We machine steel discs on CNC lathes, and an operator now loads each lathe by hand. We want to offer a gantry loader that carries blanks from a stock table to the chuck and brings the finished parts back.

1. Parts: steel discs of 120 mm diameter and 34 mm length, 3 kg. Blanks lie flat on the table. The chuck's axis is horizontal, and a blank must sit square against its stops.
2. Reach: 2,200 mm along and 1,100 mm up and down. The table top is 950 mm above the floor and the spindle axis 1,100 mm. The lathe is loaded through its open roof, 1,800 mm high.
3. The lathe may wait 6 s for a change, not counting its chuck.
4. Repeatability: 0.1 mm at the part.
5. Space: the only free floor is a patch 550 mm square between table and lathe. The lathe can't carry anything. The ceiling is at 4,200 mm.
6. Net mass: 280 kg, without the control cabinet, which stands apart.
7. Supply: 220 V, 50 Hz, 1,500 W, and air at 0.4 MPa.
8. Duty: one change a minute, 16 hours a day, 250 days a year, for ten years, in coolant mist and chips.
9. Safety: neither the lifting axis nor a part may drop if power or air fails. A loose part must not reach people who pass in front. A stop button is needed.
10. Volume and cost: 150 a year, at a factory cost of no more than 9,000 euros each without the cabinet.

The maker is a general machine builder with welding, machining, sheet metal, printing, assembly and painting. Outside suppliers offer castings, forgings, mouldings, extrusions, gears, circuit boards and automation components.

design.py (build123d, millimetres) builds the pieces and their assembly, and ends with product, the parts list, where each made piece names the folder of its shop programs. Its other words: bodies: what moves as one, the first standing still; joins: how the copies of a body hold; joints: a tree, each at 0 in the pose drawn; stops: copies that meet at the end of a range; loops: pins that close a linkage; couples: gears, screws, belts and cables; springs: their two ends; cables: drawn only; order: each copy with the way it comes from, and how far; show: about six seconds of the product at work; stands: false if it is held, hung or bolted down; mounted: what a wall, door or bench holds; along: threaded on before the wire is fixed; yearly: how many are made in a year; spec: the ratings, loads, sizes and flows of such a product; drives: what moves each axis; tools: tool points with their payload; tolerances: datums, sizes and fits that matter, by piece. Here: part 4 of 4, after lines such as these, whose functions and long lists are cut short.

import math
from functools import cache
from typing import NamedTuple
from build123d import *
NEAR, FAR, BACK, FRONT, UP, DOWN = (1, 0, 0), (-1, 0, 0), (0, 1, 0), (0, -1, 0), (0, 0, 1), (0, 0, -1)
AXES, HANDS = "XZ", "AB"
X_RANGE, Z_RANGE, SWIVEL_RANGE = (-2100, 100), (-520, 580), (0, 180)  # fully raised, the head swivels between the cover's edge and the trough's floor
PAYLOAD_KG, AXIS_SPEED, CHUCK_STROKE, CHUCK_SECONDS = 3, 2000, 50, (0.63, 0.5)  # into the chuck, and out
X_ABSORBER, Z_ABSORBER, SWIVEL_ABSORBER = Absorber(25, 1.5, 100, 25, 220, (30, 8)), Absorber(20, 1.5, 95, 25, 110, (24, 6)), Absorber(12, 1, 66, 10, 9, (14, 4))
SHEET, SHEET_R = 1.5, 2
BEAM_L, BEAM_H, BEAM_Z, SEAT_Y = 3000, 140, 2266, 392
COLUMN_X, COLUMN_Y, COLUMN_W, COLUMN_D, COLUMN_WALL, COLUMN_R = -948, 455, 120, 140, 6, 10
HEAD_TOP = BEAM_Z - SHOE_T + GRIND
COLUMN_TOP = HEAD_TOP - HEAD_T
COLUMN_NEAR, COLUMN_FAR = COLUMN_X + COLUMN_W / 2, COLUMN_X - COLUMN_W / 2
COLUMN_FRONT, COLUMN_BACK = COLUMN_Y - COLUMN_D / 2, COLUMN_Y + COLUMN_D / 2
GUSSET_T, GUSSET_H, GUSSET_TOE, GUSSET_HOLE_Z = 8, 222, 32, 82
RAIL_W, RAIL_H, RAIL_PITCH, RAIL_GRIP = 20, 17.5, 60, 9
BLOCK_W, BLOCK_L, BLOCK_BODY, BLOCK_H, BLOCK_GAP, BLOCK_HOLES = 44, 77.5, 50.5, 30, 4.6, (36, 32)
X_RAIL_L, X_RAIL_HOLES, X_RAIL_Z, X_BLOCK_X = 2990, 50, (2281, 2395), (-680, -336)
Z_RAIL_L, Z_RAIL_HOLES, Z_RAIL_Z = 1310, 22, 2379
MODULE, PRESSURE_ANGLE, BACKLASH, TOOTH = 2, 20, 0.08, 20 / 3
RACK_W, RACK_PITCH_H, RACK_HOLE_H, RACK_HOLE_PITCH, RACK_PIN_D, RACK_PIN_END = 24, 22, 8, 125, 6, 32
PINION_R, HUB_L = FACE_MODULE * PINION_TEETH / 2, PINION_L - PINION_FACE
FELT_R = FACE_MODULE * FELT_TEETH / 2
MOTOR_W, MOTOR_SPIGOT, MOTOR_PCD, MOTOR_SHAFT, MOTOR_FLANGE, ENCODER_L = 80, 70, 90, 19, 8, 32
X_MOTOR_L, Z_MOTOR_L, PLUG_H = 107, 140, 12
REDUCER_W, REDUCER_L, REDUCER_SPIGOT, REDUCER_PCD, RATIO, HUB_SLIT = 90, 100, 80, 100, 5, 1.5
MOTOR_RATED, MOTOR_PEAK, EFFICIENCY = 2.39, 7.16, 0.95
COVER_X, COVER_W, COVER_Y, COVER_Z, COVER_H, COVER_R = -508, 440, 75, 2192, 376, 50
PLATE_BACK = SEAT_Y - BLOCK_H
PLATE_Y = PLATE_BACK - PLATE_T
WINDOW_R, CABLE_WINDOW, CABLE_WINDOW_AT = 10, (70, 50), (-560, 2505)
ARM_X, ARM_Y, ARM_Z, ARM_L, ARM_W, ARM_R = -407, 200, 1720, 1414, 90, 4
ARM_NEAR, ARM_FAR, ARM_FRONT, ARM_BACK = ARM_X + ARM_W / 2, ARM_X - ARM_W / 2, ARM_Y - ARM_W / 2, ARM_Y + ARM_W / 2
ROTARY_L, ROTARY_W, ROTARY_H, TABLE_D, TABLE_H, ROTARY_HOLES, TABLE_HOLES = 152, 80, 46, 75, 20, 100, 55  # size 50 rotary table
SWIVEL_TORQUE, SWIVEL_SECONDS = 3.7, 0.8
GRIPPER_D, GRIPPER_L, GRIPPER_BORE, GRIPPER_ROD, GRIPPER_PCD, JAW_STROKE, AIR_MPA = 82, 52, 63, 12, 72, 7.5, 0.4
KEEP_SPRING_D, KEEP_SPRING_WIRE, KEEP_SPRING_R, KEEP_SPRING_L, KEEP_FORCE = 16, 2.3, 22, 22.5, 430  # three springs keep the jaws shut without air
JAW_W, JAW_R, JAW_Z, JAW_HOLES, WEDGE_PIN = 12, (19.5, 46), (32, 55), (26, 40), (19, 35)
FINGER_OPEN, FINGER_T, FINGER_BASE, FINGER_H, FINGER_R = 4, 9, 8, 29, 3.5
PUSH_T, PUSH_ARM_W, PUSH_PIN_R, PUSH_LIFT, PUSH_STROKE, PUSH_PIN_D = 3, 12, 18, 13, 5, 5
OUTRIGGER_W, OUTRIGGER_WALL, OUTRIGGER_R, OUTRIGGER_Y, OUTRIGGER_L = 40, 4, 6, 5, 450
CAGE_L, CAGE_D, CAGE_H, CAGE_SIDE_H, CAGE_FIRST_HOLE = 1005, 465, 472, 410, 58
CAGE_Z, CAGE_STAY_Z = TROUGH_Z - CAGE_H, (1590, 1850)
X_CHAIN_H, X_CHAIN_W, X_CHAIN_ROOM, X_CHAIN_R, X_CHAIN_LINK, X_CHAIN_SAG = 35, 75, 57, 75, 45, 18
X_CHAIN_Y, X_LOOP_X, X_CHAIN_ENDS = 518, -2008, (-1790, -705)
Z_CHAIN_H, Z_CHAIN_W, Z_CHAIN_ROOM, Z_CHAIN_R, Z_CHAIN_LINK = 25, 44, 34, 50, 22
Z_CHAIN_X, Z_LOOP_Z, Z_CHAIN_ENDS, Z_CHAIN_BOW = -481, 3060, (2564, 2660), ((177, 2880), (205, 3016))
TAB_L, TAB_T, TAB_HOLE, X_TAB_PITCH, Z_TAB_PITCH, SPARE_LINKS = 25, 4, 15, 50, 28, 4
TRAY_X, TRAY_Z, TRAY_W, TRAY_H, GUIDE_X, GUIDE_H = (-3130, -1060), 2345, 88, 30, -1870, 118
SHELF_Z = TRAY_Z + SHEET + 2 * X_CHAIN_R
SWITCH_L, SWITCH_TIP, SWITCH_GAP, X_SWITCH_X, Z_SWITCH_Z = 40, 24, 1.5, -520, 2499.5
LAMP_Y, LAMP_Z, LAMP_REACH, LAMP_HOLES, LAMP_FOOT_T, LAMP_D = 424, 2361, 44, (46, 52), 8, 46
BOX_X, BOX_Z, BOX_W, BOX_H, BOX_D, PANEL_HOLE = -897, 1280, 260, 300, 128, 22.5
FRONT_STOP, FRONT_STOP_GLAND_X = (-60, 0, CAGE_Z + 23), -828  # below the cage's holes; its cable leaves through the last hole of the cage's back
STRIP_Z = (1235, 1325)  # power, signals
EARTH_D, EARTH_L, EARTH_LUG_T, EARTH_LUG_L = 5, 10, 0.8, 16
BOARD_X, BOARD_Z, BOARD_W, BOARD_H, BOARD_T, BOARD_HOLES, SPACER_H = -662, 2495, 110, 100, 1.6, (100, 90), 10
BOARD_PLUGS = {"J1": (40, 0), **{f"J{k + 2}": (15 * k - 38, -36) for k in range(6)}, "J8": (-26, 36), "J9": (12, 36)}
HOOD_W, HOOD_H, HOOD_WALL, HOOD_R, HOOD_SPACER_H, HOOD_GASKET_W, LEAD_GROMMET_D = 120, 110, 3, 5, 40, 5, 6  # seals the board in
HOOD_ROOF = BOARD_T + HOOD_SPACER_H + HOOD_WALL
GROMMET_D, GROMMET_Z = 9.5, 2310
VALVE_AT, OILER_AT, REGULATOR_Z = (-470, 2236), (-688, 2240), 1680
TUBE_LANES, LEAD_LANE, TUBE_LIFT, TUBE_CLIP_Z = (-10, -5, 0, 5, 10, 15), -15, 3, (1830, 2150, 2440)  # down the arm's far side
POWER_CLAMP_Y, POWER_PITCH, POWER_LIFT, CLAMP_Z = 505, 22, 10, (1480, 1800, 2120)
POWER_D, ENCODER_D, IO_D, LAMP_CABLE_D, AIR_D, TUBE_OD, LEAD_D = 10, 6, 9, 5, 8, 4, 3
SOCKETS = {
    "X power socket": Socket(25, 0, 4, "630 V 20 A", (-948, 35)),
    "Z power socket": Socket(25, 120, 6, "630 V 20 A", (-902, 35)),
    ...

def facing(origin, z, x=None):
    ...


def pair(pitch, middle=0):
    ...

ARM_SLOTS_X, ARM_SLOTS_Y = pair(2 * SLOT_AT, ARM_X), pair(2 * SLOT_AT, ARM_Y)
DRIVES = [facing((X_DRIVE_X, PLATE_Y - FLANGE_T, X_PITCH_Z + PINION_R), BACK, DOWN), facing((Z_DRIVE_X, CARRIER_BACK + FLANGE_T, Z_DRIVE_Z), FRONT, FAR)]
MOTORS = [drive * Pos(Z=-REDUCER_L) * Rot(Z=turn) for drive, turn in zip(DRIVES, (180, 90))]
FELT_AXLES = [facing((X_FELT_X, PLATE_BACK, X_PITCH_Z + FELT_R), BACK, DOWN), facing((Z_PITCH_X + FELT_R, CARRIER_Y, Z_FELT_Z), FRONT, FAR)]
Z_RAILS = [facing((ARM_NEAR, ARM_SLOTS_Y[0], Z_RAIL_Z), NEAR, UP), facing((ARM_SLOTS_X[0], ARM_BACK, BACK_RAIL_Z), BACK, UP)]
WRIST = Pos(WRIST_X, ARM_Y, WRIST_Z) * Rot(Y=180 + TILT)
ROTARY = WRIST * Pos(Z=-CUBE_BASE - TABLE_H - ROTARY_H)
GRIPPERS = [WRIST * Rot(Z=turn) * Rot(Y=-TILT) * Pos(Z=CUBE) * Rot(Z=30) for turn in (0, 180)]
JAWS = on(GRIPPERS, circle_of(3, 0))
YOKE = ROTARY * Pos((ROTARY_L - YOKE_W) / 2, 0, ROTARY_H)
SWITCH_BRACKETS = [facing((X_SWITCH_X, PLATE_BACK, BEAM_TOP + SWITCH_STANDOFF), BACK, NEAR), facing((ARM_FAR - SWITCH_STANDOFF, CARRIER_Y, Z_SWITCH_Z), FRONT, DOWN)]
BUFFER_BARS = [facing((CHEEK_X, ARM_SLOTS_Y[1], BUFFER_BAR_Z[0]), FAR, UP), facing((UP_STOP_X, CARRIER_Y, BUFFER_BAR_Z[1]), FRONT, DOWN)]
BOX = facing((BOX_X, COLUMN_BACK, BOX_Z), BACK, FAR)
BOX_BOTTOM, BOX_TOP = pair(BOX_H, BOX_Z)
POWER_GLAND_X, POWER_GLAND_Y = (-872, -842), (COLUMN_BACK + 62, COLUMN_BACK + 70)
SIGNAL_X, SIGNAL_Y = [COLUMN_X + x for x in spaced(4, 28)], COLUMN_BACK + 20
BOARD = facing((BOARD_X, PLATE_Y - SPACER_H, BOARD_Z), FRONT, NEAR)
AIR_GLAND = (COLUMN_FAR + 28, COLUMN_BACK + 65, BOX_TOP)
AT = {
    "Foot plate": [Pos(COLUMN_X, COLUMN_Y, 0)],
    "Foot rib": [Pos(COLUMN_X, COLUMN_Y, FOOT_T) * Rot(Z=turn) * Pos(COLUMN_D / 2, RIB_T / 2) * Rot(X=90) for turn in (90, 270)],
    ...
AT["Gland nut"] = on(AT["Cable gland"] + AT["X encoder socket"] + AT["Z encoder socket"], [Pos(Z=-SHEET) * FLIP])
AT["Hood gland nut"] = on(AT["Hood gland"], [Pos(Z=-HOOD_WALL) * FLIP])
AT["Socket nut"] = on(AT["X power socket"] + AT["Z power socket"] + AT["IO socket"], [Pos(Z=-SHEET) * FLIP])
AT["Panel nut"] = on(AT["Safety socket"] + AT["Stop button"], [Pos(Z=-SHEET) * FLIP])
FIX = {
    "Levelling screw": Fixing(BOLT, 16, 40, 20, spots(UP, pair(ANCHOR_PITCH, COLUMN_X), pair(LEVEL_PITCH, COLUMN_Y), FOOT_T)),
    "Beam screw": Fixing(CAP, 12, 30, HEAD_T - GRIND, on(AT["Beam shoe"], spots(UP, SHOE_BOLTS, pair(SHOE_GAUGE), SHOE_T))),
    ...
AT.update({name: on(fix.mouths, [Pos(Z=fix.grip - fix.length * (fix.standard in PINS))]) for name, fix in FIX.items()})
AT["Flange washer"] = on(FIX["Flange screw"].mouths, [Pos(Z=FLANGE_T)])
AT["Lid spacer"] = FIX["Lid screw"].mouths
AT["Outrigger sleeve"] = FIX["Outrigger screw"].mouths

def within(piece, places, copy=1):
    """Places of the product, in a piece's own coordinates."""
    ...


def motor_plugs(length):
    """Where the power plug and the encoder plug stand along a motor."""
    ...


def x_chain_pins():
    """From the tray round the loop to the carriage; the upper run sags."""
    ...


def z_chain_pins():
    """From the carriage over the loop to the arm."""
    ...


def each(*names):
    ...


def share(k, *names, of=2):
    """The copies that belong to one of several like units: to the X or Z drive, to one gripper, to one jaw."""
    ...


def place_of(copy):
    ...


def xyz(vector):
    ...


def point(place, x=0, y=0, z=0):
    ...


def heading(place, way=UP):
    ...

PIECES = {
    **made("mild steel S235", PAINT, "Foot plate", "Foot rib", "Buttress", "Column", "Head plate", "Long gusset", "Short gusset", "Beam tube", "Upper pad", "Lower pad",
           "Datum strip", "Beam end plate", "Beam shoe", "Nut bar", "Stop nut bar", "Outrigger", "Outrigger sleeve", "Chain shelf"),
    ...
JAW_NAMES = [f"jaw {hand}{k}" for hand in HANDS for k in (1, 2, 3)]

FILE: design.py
BODIES = {
    "frame": each("Foot plate"),
    "carriage": each("Carriage plate", "X guide block", "X block screw", "Buffer lug", "Lug screw", "Lug dowel", "X shock absorber", "X absorber nut", "Reducer flange", "Draw block", "Reducer case",
                     "X motor stator", "Z motor stator", "Reducer screw, thread lock", "Motor screw", "Flange screw", "Flange washer", "Draw block screw", "Draw screw", "Felt pinion axle",
                     "Z carrier", "Carrier screw", "Carrier dowel", "Carrier cheek", "Cheek screw", "Cheek dowel", "Buffer bar", "Buffer bar screw", "Buffer bar dowel", "Z shock absorber", "Z absorber nut",
                     "Z guide block", "Z back guide block", "Back block screw", "Side block screw", "Cover", "Cover top", "Cover screw", "Chain shelf", "Shelf screw, thread lock", "Z energy chain",
                     "X switch bracket", "Z switch bracket", "Switch bracket screw, thread lock", "Proximity switch", "Switch nut", "IO board", "Board spacer", "Board screw",
                     "Board hood", "Hood gasket", "Hood spacer", "Hood gland", "Hood gland nut", "Hood grommet",
                     "Valve bank", "Valve screw", "Lubricator", "Lubricator screw") + share(1, "X chain screw") + share(0, "Z chain screw"),
    "arm": each("Arm", "Z rail", "Z back rail", "Rail slot bar", "Back rail slot bar", "Z rail screw", "Z rack", "Z rack pin", "Rack slot bar", "Z rack screw", "Arm stop screw", "Arm stop pin",
                "Slot nut M6", "Slot nut M4", "Z switch dog", "Z dog screw", "Chain plate", "Chain plate screw", "Arm end plate", "End plate screw, thread lock",
                "Wrist plate", "Wrist screw, thread lock", "Wrist dowel", "Wrist wedge", "Wedge screw, thread lock", "Wedge dowel", "Rotary body", "Rotary screw", "Rotary dowel",
                "Absorber yoke", "Yoke screw, thread lock", "Yoke dowel", "Swivel shock absorber", "Swivel absorber nut", "Tube clip") + share(1, "Z chain screw") + ["Stop block-3"],
    "head": each("Rotary table", "Gripper block", "Table screw", "Table dowel", "Swivel stop", "Swivel stop screw, thread lock", "Swivel stop dowel",
                 "Gripper body", "Gripper spring", "Gripper screw", "Gripper dowel", "Shoulder screw", "Push spring"),
    **{f"{axis} pinion": share(k, "Pinion", "Reducer output", "Pinion key", "Pinion end cap", "Pinion screw, thread lock") for k, axis in enumerate(AXES)},
    **{f"{axis} rotor": each(f"{axis} motor rotor") + share(k, "Reducer input", "Hub screw") for k, axis in enumerate(AXES)},
    **{f"{axis} felt": share(k, "Felt pinion") for k, axis in enumerate(AXES)},
    **{f"piston {hand}": share(k, "Gripper piston") for k, hand in enumerate(HANDS)},
    **{f"pusher {hand}": share(k, "Push plate", "Push pad") for k, hand in enumerate(HANDS)},
    **{name: share(k, "Gripper jaw", "Finger", "Finger screw", of=6) for k, name in enumerate(JAW_NAMES)},
    "lamp": each("Lamp body", "Lamp lens"),
}


def joint(name, kind, base, place, way=UP, moves=None, **more):
    return {"name": name, "type": kind, "on": base, "moves": moves or name, "at": point(place), "axis": heading(place, way), **more}


JOINTS = [
    joint("X", "slide", "frame", Pos(COVER_X, SEAT_Y - RAIL_H / 2, X_RAIL_Z[1]), NEAR, "carriage", range=X_RANGE, after={"Z": Z_RANGE[1]}),  # the raised arm clears cage and trough floor
    joint("Z", "slide", "carriage", Z_RAILS[0] * Pos(Z=RAIL_H / 2), NEAR, "arm", range=Z_RANGE),
    joint("swivel", "hinge", "arm", ROTARY * Pos(Z=ROTARY_H), DOWN, "head", range=SWIVEL_RANGE),  # the ports swing past the side where their tubes come down
    *(joint(f"{axis} pinion", "hinge", "carriage", at) for axis, at in zip(AXES, DRIVES)),
    *(joint(f"{axis} rotor", "hinge", "carriage", at) for axis, at in zip(AXES, MOTORS)),
    *(joint(f"{axis} felt", "hinge", "carriage", at) for axis, at in zip(AXES, AT["Felt pinion"])),
    *(joint(f"grip {hand}", "slide", "head", at * Pos(Z=15), DOWN, f"piston {hand}", range=(0, JAW_STROKE)) for hand, at in zip(HANDS, GRIPPERS)),
    *(joint(name, "slide", "head", at * Pos(JAW_HOLES[0], 0, sum(JAW_Z) / 2), FAR, range=(0, JAW_STROKE)) for name, at in zip(JAW_NAMES, JAWS)),
    *(joint(f"pusher {hand}", "slide", "head", at, DOWN, range=(0, PUSH_STROKE)) for hand, at in zip(HANDS, AT["Push plate"])),
    joint("lamp", "hinge", "frame", AT["Lamp body"][0], BACK, range=(0, 90), holds_by=["Lamp foot-1", "Lamp body-1"]),
]


def joined(how, first, second):
    """Joins two lists copy by copy; the shorter list is shared out evenly."""
    count = max(len(first), len(second))
    return [[first[k * len(first) // count], second[k * len(second) // count], how] for k in range(count)]

JOINS = [
    # MAG fillets
    *joined("weld", each("Column"), each("Foot plate", "Foot rib", "Buttress", "Head plate", "Long gusset", "Short gusset")),
    *joined("weld", each("Foot plate"), each("Foot rib", "Buttress")),
    *joined("weld", each("Head plate"), each("Long gusset", "Short gusset")),
    *joined("weld", each("Beam tube"), each("Upper pad", "Lower pad", "Beam end plate", "Beam shoe", "Nut bar", "Stop nut bar")),
    *joined("weld", each("Lower pad"), each("Datum strip")),  # plug welds only, dressed flush
    # TIG corner seams, dressed; the floor, the lathe panels and the tray are stitched
    *joined("weld", each("Cover"), each("Cover top")),
    *joined("weld", each("Near trough front"), each("Far trough front")),
    *joined("weld", each("Near trough front", "Far trough front"), each("Trough end")),
    *joined("weld", each("Near trough front", "Far trough front"), each("Trough floor")),
    *joined("weld", each("Far trough front"), each("Lathe panel")),
    *joined("weld", each("Trough end"), each("Outrigger")[::-1]),
    *joined("weld", each("Cage front"), each("Cage end", "Cage side")),
    *joined("weld", each("Cage end"), each("Cage back")),
    *joined("weld", each("Push pad"), each("Push plate")),
    *joined("weld", each("Outrigger"), each("Outrigger sleeve")),
    *joined("weld", each("Terminal box"), each("Terminal box side")),
    *joined("weld", each("Chain tray"), each("Chain guide")),
    *joined("weld", each("Chain tray", "Chain guide"), each("Tray bracket")),
    *joined("press", each("Beam dowel"), each("Beam shoe")),
    *joined("press", each("X stop pin", "Arm stop pin"), each("Stop block")),
    *joined("press", each("Z rack pin"), each("Z rack")),
    *joined("press", each("Buffer bar dowel"), each("Buffer bar")),
    *joined("press", each("Carrier dowel", "Lug dowel"), each("Carriage plate")),
    *joined("press", each("Cheek dowel"), each("Carrier cheek")),
    *joined("press", each("Wrist dowel"), each("Arm end plate")),
    *joined("press", each("Wedge dowel", "Rotary dowel"), each("Wrist wedge")),
    *joined("press", each("Yoke dowel"), each("Absorber yoke")),
    *joined("press", each("Table dowel", "Gripper dowel", "Swivel stop dowel"), each("Gripper block")),
    *joined("press", each("Cage clinch nut"), each("Cage front")),
    *joined("press", each("Floor clinch nut"), each("Trough floor")),
    *joined("press", each("Lid clinch nut"), each("Terminal box")),
    *joined("press", each("Earth stud"), each("Terminal box", "Terminal box lid")),
    *joined("snap", each("Grommet"), each("Beam tube")),
    *joined("snap", each("Hood grommet"), each("Board hood")),
    *joined("snap", each("Tube clip"), each("Arm")),  # a quarter turn cams its foot tight under the slot's lips
    *joined("clamp", each("Reducer input"), each("X motor rotor", "Z motor rotor")),  # the reducer's slit hub
]

COUPLES = [
    *({"follows": f"{axis} {wheel}", "drive": axis, "ratio": sense * math.degrees(1 / radius), "between": [f"{piece}-{k + 1}", f"{axis} rack-1"]}
      for wheel, piece, radius in (("pinion", "Pinion", PINION_R), ("felt", "Felt pinion", FELT_R)) for k, (axis, sense) in enumerate(zip(AXES, (1, -1)))),
    *({"follows": f"{axis} rotor", "drive": f"{axis} pinion", "ratio": RATIO, "between": share(k, "Reducer input", "Reducer output"), "unit": True} for k, axis in enumerate(AXES)),
]


def laid(body, d, *corners):
    """A cable's way from corner to corner, each rounded to three and a half diameters."""
    corners = [Vector(c) for c in corners]
    ways = [(b - a).normalized() for a, b in zip(corners, corners[1:])]
    cuts = [0, *(3.5 * d * math.tan(math.radians(a.get_angle(b)) / 2) for a, b in zip(ways, ways[1:])), 0]
    return [[body, xyz(p), xyz(way)] for k, way in enumerate(ways) for p in (corners[k] + way * cuts[k], corners[k + 1] - way * cuts[k + 1])]


def chained(name, pins, bodies, across, out=0):
    """A cable's way through an energy chain, `across` from its middle plane. The last links never roll, and go with the moving end."""
    frames = [AT[name][0] * facing(p, UP, way) for p, way in pins[1:-1]]
    return [[bodies[k >= len(frames) - SPARE_LINKS], point(f, 0, out, across), heading(f, NEAR)] for k, f in enumerate(frames)]


def cable(d, finish, *legs):
    return {"d": d, "finish": finish, "through": [p for leg in legs for p in leg]}


def board_plug(ref, z):
    return point(BOARD, *BOARD_PLUGS[ref], z)


def cables():
    black, tube = "black rubber", "#d8c27a plastic"
    low, high = TRAY_Z + SHEET + X_CHAIN_H / 2, SHELF_Z + X_CHAIN_H / 2
    strip_y, strip_side, (power_z, signal_z) = COLUMN_BACK + 30, COLUMN_X + 32, STRIP_Z
    window, level = CABLE_WINDOW_AT[0], CABLE_WINDOW_AT[1] - 9

    def trunk(d, finish, lane, rise, onward):
        """Up the column, along the tray, through the X chain and on to the carriage."""
        y = X_CHAIN_Y + lane
        return cable(d, finish, laid("frame", d, *rise, (rise[-1][0], y, low - 50), (rise[-1][0], y, low), (X_CHAIN_ENDS[0], y, low)),
                     chained("X energy chain", x_chain_pins(), ("frame", "carriage"), -lane),
                     laid("carriage", d, (X_CHAIN_ENDS[1], y, high), (onward[0], y, high), *onward[1:]))

    def power_rise(k):
        x, y, lane_x, lane_y = POWER_GLAND_X[k], POWER_GLAND_Y[k], COLUMN_NEAR + POWER_LIFT, pair(POWER_PITCH, POWER_CLAMP_Y)[k]
        return [(strip_side, strip_y, power_z + 20 * k), (x, y, power_z + 20 * k), (x, y, BOX_BOTTOM - 90 + 20 * k), (lane_x, lane_y, BOX_BOTTOM - 90 + 20 * k),
                (lane_x, lane_y, CLAMP_Z[-1] + 25), (lane_x + 18, lane_y, COLUMN_TOP - 20), (lane_x + 18, lane_y, HEAD_TOP + 10)]

    def signal_rise(k):
        x = SIGNAL_X[k]
        return [((x + COLUMN_X) / 2, SIGNAL_Y, signal_z + 30), (x, SIGNAL_Y, BOX_TOP - 25), (x, SIGNAL_Y, HEAD_TOP + 12)]

    def from_socket(name, z):
        tail = point(AT[name][0], z=-16)
        return [tail, (*tail[:2], z)]

    def encoder_rise(k):
        """From its own socket past both strips, with its screen unbroken."""
        return [*from_socket(f"{AXES[k]} encoder socket", signal_z - 40 + 60 * k), *signal_rise(k)[1:]]

    def to_board(ref, lift):
        """Straight in through the hood's roof, from `lift` in front of it."""
        return [board_plug(ref, HOOD_ROOF + lift), board_plug(ref, BOARD_T)]

    x_power, x_encoder = (point(MOTORS[0], MOTOR_W / 2 + PLUG_H, 0, z) for z in motor_plugs(X_MOTOR_L))
    z_power, z_encoder = (point(MOTORS[1], MOTOR_W / 2 + PLUG_H / 2, -13, z) for z in motor_plugs(Z_MOTOR_L))
    pressure_switch = point(AT["Filter regulator"][0], -19, 0, 61)
    runs = [
        trunk(POWER_D, black, -23, power_rise(0), [x_power[0], (*x_power[:2], level), x_power]),
        trunk(POWER_D, black, 23, power_rise(1), [window + 100, (z_power[0] - 40, *z_power[1:]), z_power]),
        trunk(ENCODER_D, black, 5, encoder_rise(0), [window + 18, (window + 18, x_encoder[1], level), (*x_encoder[:2], x_encoder[2] + 30), x_encoder]),
        trunk(ENCODER_D, black, 13, encoder_rise(1), [window + 30, (z_encoder[0] - 100, *z_encoder[1:]), z_encoder]),
        trunk(IO_D, black, -3.5, signal_rise(2), [window + 6, (window + 6, to_board("J1", 60)[0][1], level + 32), *to_board("J1", 60)]),
        trunk(AIR_D, tube, -13, [point(AT["Filter regulator"][0], -40, 0, 26), (COLUMN_FAR - 26, COLUMN_BACK + 5, REGULATOR_Z), (COLUMN_FAR - 26, COLUMN_BACK + 5, HEAD_TOP)],
              [window - 10, (window - 10, PLATE_Y - 36, level), (window + 32, PLATE_Y - 36, level - 80), (window + 32, PLATE_Y - 36, VALVE_AT[1] + 70),
               (window + 20, PLATE_Y - 16, VALVE_AT[1] - 15), point(AT["Valve bank"][0], -35, -15, 16)]),
        cable(LAMP_CABLE_D, black, laid("frame", LAMP_CABLE_D, *signal_rise(3)[:2], (SIGNAL_X[3], SIGNAL_Y, GROMMET_Z), (SIGNAL_X[3], LAMP_Y, GROMMET_Z),
                                        (-150, LAMP_Y, LAMP_Z), (0, LAMP_Y, LAMP_Z))),
        cable(LEAD_D, black, laid("frame", LEAD_D, point(AT["Stop button"][0], z=-45), point(AT["Stop button"][0], z=-90), (strip_side, strip_y + 12, signal_z + 20))),
        # The front button's cable lies on the cage's lower lips, tied to its holes
        cable(LAMP_CABLE_D, black, laid("frame", LAMP_CABLE_D, point(AT["Stop button"][1], z=-45), (FRONT_STOP[0], 80, FRONT_STOP[2]), (-11, 80, CAGE_Z + 5), (-11, CAGE_D - 13, CAGE_Z + 5),
                                        (FRONT_STOP_GLAND_X + 58, CAGE_D - 13, CAGE_Z + 5), (FRONT_STOP_GLAND_X, CAGE_D - 13, CAGE_Z + 55), (FRONT_STOP_GLAND_X, strip_y, CAGE_Z + 55),
                                        (FRONT_STOP_GLAND_X, strip_y, signal_z + 20), (strip_side, strip_y, signal_z + 20))),
        *(cable(POWER_D, black, laid("frame", POWER_D, *from_socket(f"{axis} power socket", BOX_BOTTOM + 35), (x, strip_y, power_z - 30))) for axis, x in zip(AXES, pair(36, COLUMN_X))),
        cable(IO_D, black, laid("frame", IO_D, *from_socket("IO socket", signal_z), (SOCKETS["IO socket"].at[0], COLUMN_BACK + SHEET + 48, signal_z))),
        cable(IO_D, black, laid("frame", IO_D, *from_socket("Safety socket", signal_z - 15), (strip_side, strip_y, signal_z - 15))),
        *(cable(LEAD_D, "green plastic", laid("frame", LEAD_D, point(at, EARTH_LUG_L, 0, 2), point(at, EARTH_LUG_L + 20, 0, 2), point(BOX, -20, -130 + 20 * k, 60),
                                              (strip_side, strip_y + 6 * k, power_z - 24))) for k, at in enumerate(AT["Earth lug"])),
        cable(LAMP_CABLE_D, black, laid("frame", LAMP_CABLE_D, pressure_switch, (pressure_switch[0], AIR_GLAND[1], REGULATOR_Z), (*AIR_GLAND[:2], BOX_TOP + 70),
                                        (*AIR_GLAND[:2], BOX_TOP - 40), (COLUMN_X - 10, strip_y + 10, signal_z + 30))),
    ]
    for k, switch in enumerate(AT["Proximity switch"]):
        tail, bend = (point(switch, z=-SWITCH_L - out) for out in (5, 35 if k < 3 else 18))
        entry = to_board(f"J{k + 2}", 34 - 4 * k)
        if k < 3:
            between = [(window + 12 + 5 * k, PLATE_BACK + 15, bend[2]), (window + 12 + 5 * k, entry[0][1], bend[2])]
        else:
            between = [(bend[0] - 4 * (5 - k), *entry[0][1:])]
        runs.append(cable(LEAD_D, black, laid("carriage", LEAD_D, tail, bend, *between, *entry)))
    valve_plug, entry = point(AT["Valve bank"][0], -29, 25, 42), to_board("J9", 50)
    runs.append(cable(ENCODER_D, black, laid("carriage", ENCODER_D, valve_plug, (window + 30, PLATE_Y - 62, valve_plug[2]), (window + 30, PLATE_Y - 62, entry[0][2] + 12),
                                             (window - 40, entry[0][1], entry[0][2] + 12), *entry)))

    # Oil to both felt pinions
    for k, axle in enumerate(FELT_AXLES):
        outlet, inlet, bend = point(AT["Lubricator"][0], 15, -6, 4 + 5 * k), point(axle, z=-14), point(axle, z=-40)
        under = COVER_Z + 3
        between = [(outlet[0] + 30, outlet[1], outlet[2]), *([(window, bend[1], BEAM_Z), (bend[0], bend[1], BEAM_Z + 25)], [(window, outlet[1], under + 8), (bend[0], outlet[1], under + 8)])[k]]
        runs.append(cable(TUBE_OD, "white plastic", laid("carriage", TUBE_OD, outlet, *between, bend, inlet)))

    # Through the Z chain and down the arm: six air tubes, and the lead of the wrist's reed switches
    back, front, fan = PLATE_Y - Z_CHAIN_H / 2, ARM_FRONT + Z_CHAIN_H / 2, ARM_Z + 70
    on_gripper = lambda k, z: GRIPPERS[k] * Rot(Z=(60, -120)[k]) * Pos(GRIPPER_D / 2, 0, z) * Rot(Y=90)
    ports = [("arm", ROTARY * Pos(ROTARY_L / 2, y, 8) * Rot(Y=90)) for y in pair(12)] + [("head", on_gripper(k, z)) for k in (0, 1) for z in (7, 17)]
    loop_start = lambda y: (ARM_FAR - 95, y, ARM_Z - 20)

    def swivel_loop(d, k, port):
        """The free loop to a gripper: as long at both ends of the swing, and slack between them."""
        return laid("head", d, point(WRIST, 0, 80 + 4 * k, 20), point(port, z=28 + 4 * k), point(port))

    for k, (body, port) in enumerate(ports):
        lane, row, y = 4 + 5 * (k // 2), pair(5)[k % 2], ARM_SLOTS_Y[0] + TUBE_LANES[k]
        x = Z_CHAIN_X + lane
        down = laid("arm", TUBE_OD, (x, front + row, Z_CHAIN_ENDS[1]), (x, front + row, Z_CHAIN_ENDS[1] - 8), (ARM_FAR - TUBE_LIFT, y, Z_CHAIN_ENDS[1] - 50), (ARM_FAR - TUBE_LIFT, y, fan),
                    (ARM_FAR - 45, y, ARM_Z + 15), *([point(port, z=22), point(port)] if body == "arm" else [loop_start(y)]))
        runs.append(cable(TUBE_OD, tube, laid("carriage", TUBE_OD, (x, back - row, VALVE_AT[1] + 25), (x, back - row, Z_CHAIN_ENDS[0] + 12)),
                          chained("Z energy chain", z_chain_pins(), ("carriage", "arm"), lane, row), down, swivel_loop(TUBE_OD, k - 2, port) if body == "head" else []))
    reed, x, y = ROTARY * Pos(ROTARY_L / 2, 0, ROTARY_H - 8) * Rot(Y=90), Z_CHAIN_X - 3, ARM_SLOTS_Y[0] + LEAD_LANE
    entry, over_hood = to_board("J8", 14), BOARD_Z + HOOD_H / 2
    runs.append(cable(LEAD_D, "orange plastic", laid("carriage", LEAD_D, *entry[::-1], (BOARD_X, entry[0][1], over_hood), (window, entry[0][1], over_hood), (x, back, over_hood), (x, back, Z_CHAIN_ENDS[0] + 12)),
                      chained("Z energy chain", z_chain_pins(), ("carriage", "arm"), -3),
                      laid("arm", LEAD_D, (x, front, Z_CHAIN_ENDS[1]), (x, front, Z_CHAIN_ENDS[0]), (ARM_FAR - TUBE_LIFT, y, TUBE_CLIP_Z[-1] + 30), (ARM_FAR - TUBE_LIFT, y, fan),
                           point(reed, z=30), point(reed))))
    # The grippers' reed switches join that lead at the lowest clip; the splice is left out
    for k in (0, 1):
        beside = ARM_SLOTS_Y[0] + TUBE_LANES[-1] + 4 * (k + 1)
        down = laid("arm", LEAD_D, (ARM_FAR - TUBE_LIFT, y, TUBE_CLIP_Z[0] + 5), (ARM_FAR - TUBE_LIFT, y, TUBE_CLIP_Z[0] - 15), (ARM_FAR - 50, beside, ARM_Z + 25), loop_start(beside))
        runs.append(cable(LEAD_D, black, down, swivel_loop(LEAD_D, 4 + k, on_gripper(k, 27))))
    return runs


def put(copies, way=None, travel=60):
    return {"put": copies, **({"from": xyz(way), "travel": travel} if way else {})}


def axially(copies, travel=None, way=UP):
    """Steps that bring copies in along their own axes, those that point the same way together."""
    ways = {}
    for copy in copies:
        ways.setdefault((copy.rpartition("-")[0], tuple(heading(place_of(copy), way))), []).append(copy)
    return [put(same, axis, travel or FIX[name].length + 10) for (name, axis), same in ways.items()]


def group(name, steps, way, travel):
    return [{"group": name, "steps": steps}, put([f"@{name}"], way, travel)]


def drive_steps(k):
    """Reducer, flange and pinion are built on the bench, go on as one beside the rack, and are pushed into mesh."""
    bench = [
        put(share(k, "Reducer case", "Reducer input", "Reducer output")),
        *axially(share(k, "Reducer flange"), 60), *axially(share(k, "Reducer screw, thread lock")),
        *axially(share(k, "Pinion key"), 10), *axially(share(k, "Pinion", "Pinion end cap"), 50), *axially(share(k, "Pinion screw, thread lock")),
    ]
    return [{"group": f"{AXES[k]} drive", "steps": bench}, {"put": [f"@{AXES[k]} drive"], "path": [heading(DRIVES[k], (-2.25 * MODULE, 0, 0)), heading(DRIVES[k], (0, 0, -240))]},
            *axially(share(k, "Flange washer"), 10), *axially(share(k, "Flange screw")), *axially(share(k, "Draw screw"), 26)]


def draw_block_steps(k):
    return [*axially(share(k, "Draw block"), 30), *axially(share(k, "Draw block screw"))]


def switch_steps(k):
    nuts = share(k, "Switch nut")
    bench = [put(each(f"{AXES[k]} switch bracket")), *axially(share(k, "Proximity switch"), 30, DOWN), *axially(nuts[:3], 25), *axially(nuts[3:], 25)]
    return [*group(f"{AXES[k]} switches", bench, heading(SWITCH_BRACKETS[k]), 40), *axially(share(k, "Switch bracket screw, thread lock"))]


def stop_steps(k, pin):
    return group(f"stop {k + 1}", [put([f"Stop block-{k + 1}"]), *axially([pin], way=DOWN)], heading(AT["Stop block"][k]), 60)


def buffer_bar_steps(k):
    bench = [put(share(k, "Buffer bar")), *axially(share(k, "Buffer bar dowel"), way=DOWN), *axially(share(k, "Z shock absorber", "Z absorber nut"), Z_ABSORBER.length)]
    return [*group(f"buffer bar {k + 1}", bench, heading(BUFFER_BARS[k]), 40), *axially(share(k, "Buffer bar screw"))]


def felt_step(k):
    return put(share(k, "Felt pinion axle", "Felt pinion"), heading(FELT_AXLES[k]), 30)


def gripper_steps(k):
    pusher = [put(share(k, "Push plate")), *axially(share(k, "Push pad"), 20)]
    return [*axially(share(k, "Gripper dowel")), put(share(k, "Gripper body", "Gripper piston", "Gripper spring", "Gripper jaw"), heading(GRIPPERS[k]), 20), *axially(share(k, "Gripper screw")),
            *axially(share(k, "Finger"), 20), *axially(share(k, "Finger screw")), *axially(share(k, "Push spring"), 40),
            *group(f"pusher {HANDS[k]}", pusher, heading(GRIPPERS[k]), 40), *axially(share(k, "Shoulder screw"), 40)]


ORDER = [
    put(each("Foot plate")), put(each("Column"), UP), put(each("Foot rib", "Buttress"), UP), put(each("Head plate"), UP), put(each("Long gusset", "Short gusset"), DOWN),
    *axially(each("Levelling screw")),
    *group("beam", [put(each("Beam tube")), put(each("Upper pad", "Lower pad"), FRONT), put(each("Datum strip"), FRONT),
                    put(share(0, "Nut bar", "Stop nut bar"), FAR), put(share(1, "Nut bar", "Stop nut bar"), NEAR),
                    put(["Beam end plate-1"], NEAR), put(["Beam end plate-2"], FAR), put(each("Beam shoe"), DOWN)], UP, 100),
    *axially(each("Beam dowel", "Beam screw"), GUSSET_H + 30),
    put(each("X rail"), FRONT), *axially(each("X rail screw")),
    *({"put": [copy], "path": [[0, 0, RACK_W + 1], [0, -60, 0]]} for copy in each("X rack")), *axially(each("X rack screw")),
    *(put(share(k, "X guide block"), NEAR, BLOCK_L - x) for k, x in enumerate(X_BLOCK_X)),
    *stop_steps(0, "X stop pin-1"), *stop_steps(1, "X stop pin-2"), *axially(each("X stop screw")), put(each("X switch dog"), UP), *axially(each("X dog screw")),
    *group("carriage plate", [
        put(each("Carriage plate")), *axially(each("Carrier dowel", "Lug dowel")),
        *(step for k in (0, 1) for step in group(f"buffer lug {k + 1}", [put(share(k, "Buffer lug")), *axially(share(k, "X shock absorber", "X absorber nut"), X_ABSORBER.length)], BACK, 60)),
        *axially(each("Lug screw")), felt_step(0), *draw_block_steps(0), *switch_steps(0),
        put(each("Chain shelf"), BACK), *axially(each("Shelf screw, thread lock"))], FRONT, 220),
    *axially(each("X block screw")),
    *drive_steps(0), *axially(each("Valve bank"), 20), *axially(each("Valve screw")),
    *group("lift", [
        put(each("Z carrier")), felt_step(1), *draw_block_steps(1),
        {"group": "arm", "steps": [
            put(each("Arm")), put(each("Rail slot bar", "Back rail slot bar", "Rack slot bar"), UP, ARM_L), *axially(each("Z rail", "Z back rail"), 30), *axially(each("Z rail screw")),
            *group("Z rack", [put(each("Z rack")), *axially(each("Z rack pin"), 20)], BACK, 60), *axially(each("Z rack screw")),
            *(put([copy], UP, ARM_L) for copy in sorted(each("Slot nut M6", "Slot nut M4"), key=lambda nut: place_of(nut).position.Z)), put(each("Z switch dog"), FAR), *axially(each("Z dog screw")),
            *(put([copy], UP, ARM_L) for copy in each("Tube clip")),
            *(put([copy], UP, Z_RAIL_L) for copy in each("Z guide block", "Z back guide block"))]},
        {"put": ["@arm"], "path": [[-2.25 * MODULE, 0, 0], [0, -100, 0]]},
        *axially(each("Back block screw")), *buffer_bar_steps(1),
        *group("cheek", [put(each("Carrier cheek")), *buffer_bar_steps(0)], NEAR, 80),
        *axially(each("Cheek dowel", "Cheek screw", "Side block screw")),
        *stop_steps(2, "Arm stop pin-1"), *axially(each("Arm stop screw")),
        put(each("Arm end plate"), DOWN), *axially(each("End plate screw, thread lock", "Wrist dowel"))], FRONT, 150),
    *axially(each("Carrier screw")), *switch_steps(1), *drive_steps(1),
    *(step for k, axis in enumerate(AXES) for step in (put(each(f"{axis} motor stator", f"{axis} motor rotor"), heading(MOTORS[k], DOWN)), *axially(share(k, "Motor screw")),
                                                        *axially(share(k, "Hub screw"), 60))),
    *group("wrist", [
        put(each("Wrist wedge")), *axially(each("Wedge dowel", "Rotary dowel")), put(each("Wrist plate"), UP), *axially(each("Wedge screw, thread lock")),
        put(each("Rotary body", "Rotary table"), heading(ROTARY), 20), *axially(each("Rotary screw")),
        *group("yoke", [put(each("Absorber yoke")), *axially(each("Yoke dowel"), way=DOWN)], heading(YOKE), 30), *axially(each("Yoke screw, thread lock")),
        *group("gripper block", [put(each("Gripper block")), *axially(each("Table dowel", "Swivel stop dowel"))], heading(WRIST), 20), *axially(each("Table screw")),
        *axially(each("Swivel stop"), 20), *axially(each("Swivel stop screw, thread lock")),
        *axially(each("Swivel shock absorber"), SWIVEL_ABSORBER.length, DOWN), *axially(each("Swivel absorber nut"), 15), *gripper_steps(0), *gripper_steps(1)], DOWN, 60),
    *axially(each("Wrist screw, thread lock")),
    *group("tray", [put(each("Chain tray")), put(each("Chain guide"), NEAR), put(each("Tray bracket"), DOWN)], BACK, 150), *axially(each("Tray screw")),
    {"put": each("X energy chain"), "in_place": "threaded"}, *axially(each("X chain screw")),  # it is laid flat in the tray and rolled over
    put(each("Chain plate"), FRONT), *axially(each("Chain plate screw")), put(each("Z energy chain"), FAR), *axially(each("Z chain screw")),
    *axially(each("Board spacer", "IO board", "Hood spacer", "Lubricator"), 20), *axially(each("Hood gasket"), 60),
    *group("hood", [put(each("Board hood")), *axially(each("Hood grommet", "Hood gland", "Hood gland nut"), 60)], FRONT, 70), *axially(each("Board screw", "Lubricator screw")),
    *group("terminal box", [put(each("Terminal box")), *axially(each("Lid clinch nut"), 25), *axially(share(0, "Earth stud"), 15, DOWN), *axially(each("Terminal box side"), 40, DOWN),
                            *axially(each("Cable gland", *SOCKETS), 25), *axially(share(0, "Earth lug", "Earth nut"), BOX_D + 20),
                            *({"put": [nut], "path": [heading(place_of(nut), (0, 0, 25)), [0, BOX_D + 20, 0]]} for nut in each("Gland nut", "Socket nut", "Panel nut")[:-2])], BACK, 60),
    *axially(each("Box screw")), *axially(each("Terminal strip"), 140), *axially(each("Terminal strip screw")),
    *axially(each("Lid gasket", "Lid spacer"), 20),
    *group("lid", [put(each("Terminal box lid")), *axially(share(1, "Earth stud"), 15, DOWN),
                   *axially(["Stop button-1", "Panel nut-2"] + share(1, "Earth lug", "Earth nut"), 60)], BACK, 150), *axially(each("Lid screw")),
    *axially(each("Filter regulator", "Power cable clamp", "Signal cable clamp", "Grommet"), 20), *axially(each("Regulator screw", "Clamp screw")),
    put(each("Lamp foot", "Lamp body", "Lamp lens"), NEAR), *axially(each("Lamp screw")),
    *group("trough", [put(each("Near trough front")), put(each("Far trough front"), FAR), put(each("Trough floor"), BACK), *(put([copy], DOWN) for copy in each("Lathe panel")), put(["Trough end-1"], NEAR), put(["Trough end-2"], FAR),
                      put(each("Outrigger"), BACK, OUTRIGGER_L), put(each("Outrigger sleeve"), DOWN), *axially(each("Floor clinch nut"), 10), *axially(each("Trough screw"))], None, 0)[:1],
    {"put": ["@trough"], "path": [[0, 0, -15], [0, -500, 0]]},
    *axially(each("Outrigger screw")), put(each("Trough hanger"), FAR), *axially(each("Hanger screw", "Floor screw")),
    *group("cage", [put(each("Cage front")), put(each("Cage end"), NEAR), put(each("Cage side"), FAR), put(each("Cage back"), BACK), *axially(each("Cage clinch nut"), 10),
                     *axially(["Stop button-2", "Panel nut-3"], 60)], None, 0)[:1],
    {"put": ["@cage"], "path": [[0, 0, -30], [0, -20, 0], [0, 0, -540]]},
    *axially(each("Cage screw") + share(0, "Cage stay screw")), {"put": share(1, "Cage stay screw"), "path": [[30, 0, 0], [0, -100, 0], [0, 0, -CAGE_H]]},
    {"group": "cover", "steps": [put(each("Cover")), put(each("Cover top"), UP)]},
    {"put": ["@cover"], "path": [[0, 0, 85], [0, -320, 0]]}, *axially(each("Cover screw")),  # over the trough's rim
]


def dowelled(piece, *dowels):
    """The joint face of the first dowel is datum A, and the holes of these dowels are held close to their places."""
    fixes = [(FIX[name], int(number) - 1) for name, _, number in (copy.rpartition("-") for copies in dowels for copy in copies)]
    holes = [(within(piece, [fix.mouths[k]])[0], fix.d) for fix, k in fixes]
    position = 0.045 if piece == "Carriage plate" else 0.03
    return {"general": "ISO 2768-mK", "datums": [point(holes[0][0], 4, 4)], "features": [{"at": point(at), "d": d, "size": "H7", "position": position} for at, d in holes]}


TOLERANCES = {piece: dowelled(piece, *dowels) for piece, *dowels in (
    ("Carriage plate", each("Carrier dowel", "Lug dowel")),
    ("Buffer lug", share(0, "Lug dowel")),
    ("Z carrier", each("Carrier dowel", "Cheek dowel"), share(1, "Buffer bar dowel")),
    ("Carrier cheek", each("Cheek dowel"), share(0, "Buffer bar dowel")),
    ("Buffer bar", share(0, "Buffer bar dowel")),
    ("Arm end plate", each("Wrist dowel")),
    ("Wrist plate", each("Wrist dowel", "Wedge dowel")),
    ("Wrist wedge", each("Wedge dowel")),
    ("Absorber yoke", each("Yoke dowel")),
    ("Gripper block", each("Swivel stop dowel")),
    ("Swivel stop", each("Swivel stop dowel")),
)}

THRUST = RATIO * EFFICIENCY * 1000 / PINION_R  # newtons at the rack for each newton metre of the motor
PISTON_FORCE = round(0.9 * AIR_MPA * math.pi * (GRIPPER_BORE ** 2 - GRIPPER_ROD ** 2) / 4)  # the rod side closes the jaws


def at_the_chuck(grip):
    """Each stroke into the chuck is jerk limited and lasts four periods of the frame's sway."""
    return [{"move": {"X": X_RANGE[0]}, "seconds": CHUCK_SECONDS[0]}, {"move": grip, "seconds": 0.2}, {"move": {"X": X_RANGE[0] + CHUCK_STROKE}, "seconds": CHUCK_SECONDS[1]}]


product = {
    "name": "Gantry loader robot for a CNC lathe",
    "yearly": 150,
    "pieces": PIECES,
    "bodies": BODIES,
    "joins": JOINS,
    "joints": JOINTS,
    "couples": COUPLES,
    "loops": [{"type": "slot", "between": [f"piston {HANDS[k // 3]}", name], "at": point(at, WEDGE_PIN[0], 0, WEDGE_PIN[1]), "axis": heading(at, BACK),
               "along": heading(at, Vector(-1, 0, 1).normalized())} for k, (name, at) in enumerate(zip(JAW_NAMES, JAWS))],
    "stops": [stop for k, hand in enumerate(HANDS) for stop in (
        {"joint": f"pusher {hand}", "at": 0, "between": share(k, "Push plate", "Shoulder screw")[:2]},
        {"joint": f"pusher {hand}", "at": PUSH_STROKE, "between": share(k, "Push pad")[:1] + share(k, "Gripper body")},
        *({"joint": f"grip {hand}", "at": at, "between": share(k, "Gripper piston", "Gripper body")} for at in (0, JAW_STROKE)))] + [
        {"joint": "swivel", "at": at, "between": ["Swivel stop-1", copy]} for at, copy in zip(SWIVEL_RANGE, each("Swivel shock absorber"))],
    "springs": [{"copy": copy, "from": ["head", point(at, z=seat)], "to": [f"{body} {HANDS[k // 3]}", point(at, z=end)]}
                for name, body, seat, end in (("Push spring", "pusher", 0, PUSH_LIFT), ("Gripper spring", "piston", KEEP_SPRING_L, 0)) for k, (copy, at) in enumerate(zip(each(name), AT[name]))],
    "drives": [
        *({"joint": axis, "by": each(f"{axis} motor stator", f"{axis} motor rotor"), "rated": round(MOTOR_RATED * THRUST), "peak": round(MOTOR_PEAK * THRUST),
           "speed": AXIS_SPEED, "brake": axis == "Z"} for axis in AXES),
        {"joint": "swivel", "by": each("Rotary body", "Rotary table"), "rated": SWIVEL_TORQUE, "peak": SWIVEL_TORQUE, "speed": SWIVEL_RANGE[1] / SWIVEL_SECONDS},
        *({"joint": f"grip {hand}", "by": share(k, "Gripper body", "Gripper piston"), "rated": PISTON_FORCE, "peak": PISTON_FORCE, "speed": 40} for k, hand in enumerate(HANDS)),
    ],
    "tools": [{"on": copy, "at": point(at, z=JAW_Z[1] + FINGER_H), "payload_kg": PAYLOAD_KG} for copy, at in zip(each("Gripper body"), GRIPPERS)],
    # The control cabinet stands apart. Its cables plug into six differently coded sockets under the terminal box. X power and Z power with brake are
    # wired to the lower strip (12 of its 36 ways); the IO board, stop buttons, lamp and pressure switch to the upper one (33 of 36); the encoders pass both.
    # 220 V 50 Hz, 7 A: isolator, breaker, filter and two contactors feed two 750 W servo drives, 4.8 A rated and 15 A peak each, with overload trip,
    #   braking resistor and a dynamic brake, which shorts the motor on a fault or a loss of power. Both axes work at 6 m/s2 at most, and the Z drive is limited to 1.6 m/s downward.
    #   X motor: X drive, power cable 4 x 1.5 mm2. Z motor: Z drive, power cable 4 x 1.5 + 2 x 0.75 mm2. Encoders: a screened cable each to their drives.
    #   Earth: from the power strip, a green wire each to the studs of box and lid, and the DIN rail's screws to the column; each power cable earths its motor.
    # 24 V DC, 2.5 A supply in the cabinet:
    #   Z brake, 0.5 A: the Z drive's brake relay, the pair in the Z power cable.
    #   IO board, fused 1 A: the 20 core cable to J1. Limit and home switches: J2 to J4 (X) and J5 to J7 (Z), to controller inputs.
    #   Reed switches of swivel and grippers: the orange lead to J8. Six valve coils, 42 mA each: controller outputs, through J9.
    #   Signal lamp, 0.13 A: three controller outputs, the cable inside the beam. Air pressure switch: a controller input, its cable to the signal strip.
    #   Stop buttons: both in series, two channels to the safety relay, stop category 1. Both drives brake at 10 m/s2, which takes 0.2 s; after 0.3 s the relay opens
    #   both contactors and drops the Z brake. It cuts the valve coils at once: the swivel's valve centres and stops it, and the jaws hold.
    # Air, 0.4 MPa: filter regulator, 8 mm tube to the valve bank, two 4 mm tubes each to the swivel and to both grippers. If the supply fails,
    #   the non-return valves on the grippers' ports keep the jaws shut. These valves and the fittings are left out.
    "cables": cables(),
    "order": ORDER,
    "tolerances": TOLERANCES,
    "show": [
        {"move": {"Z": Z_RANGE[0]}, "seconds": 0.6},  # down to the stock table
        {"move": {"grip A": JAW_STROKE}, "seconds": 0.2},
        {"move": {"Z": Z_RANGE[1]}, "seconds": 0.9},
        {"move": {"X": X_RANGE[0] + CHUCK_STROKE}, "seconds": 1.7},  # along the trough to the lathe
        {"move": {"Z": Z_RANGE[0]}, "seconds": 0.95},
        *at_the_chuck({"grip B": JAW_STROKE}),  # takes the finished part
        {"move": {"swivel": SWIVEL_RANGE[1]}, "seconds": 1},
        *at_the_chuck({"grip A": 0}),  # leaves the blank
        {"move": {"Z": Z_RANGE[1]}, "seconds": 0.9},
    ],
    "spec": {"grams": 280000, "volts": 220, "watts": 1500},
    "stands": False,
    "mounted": each("Foot plate"),  # levelled, grouted and held by four M16 floor anchors, which are left out
}
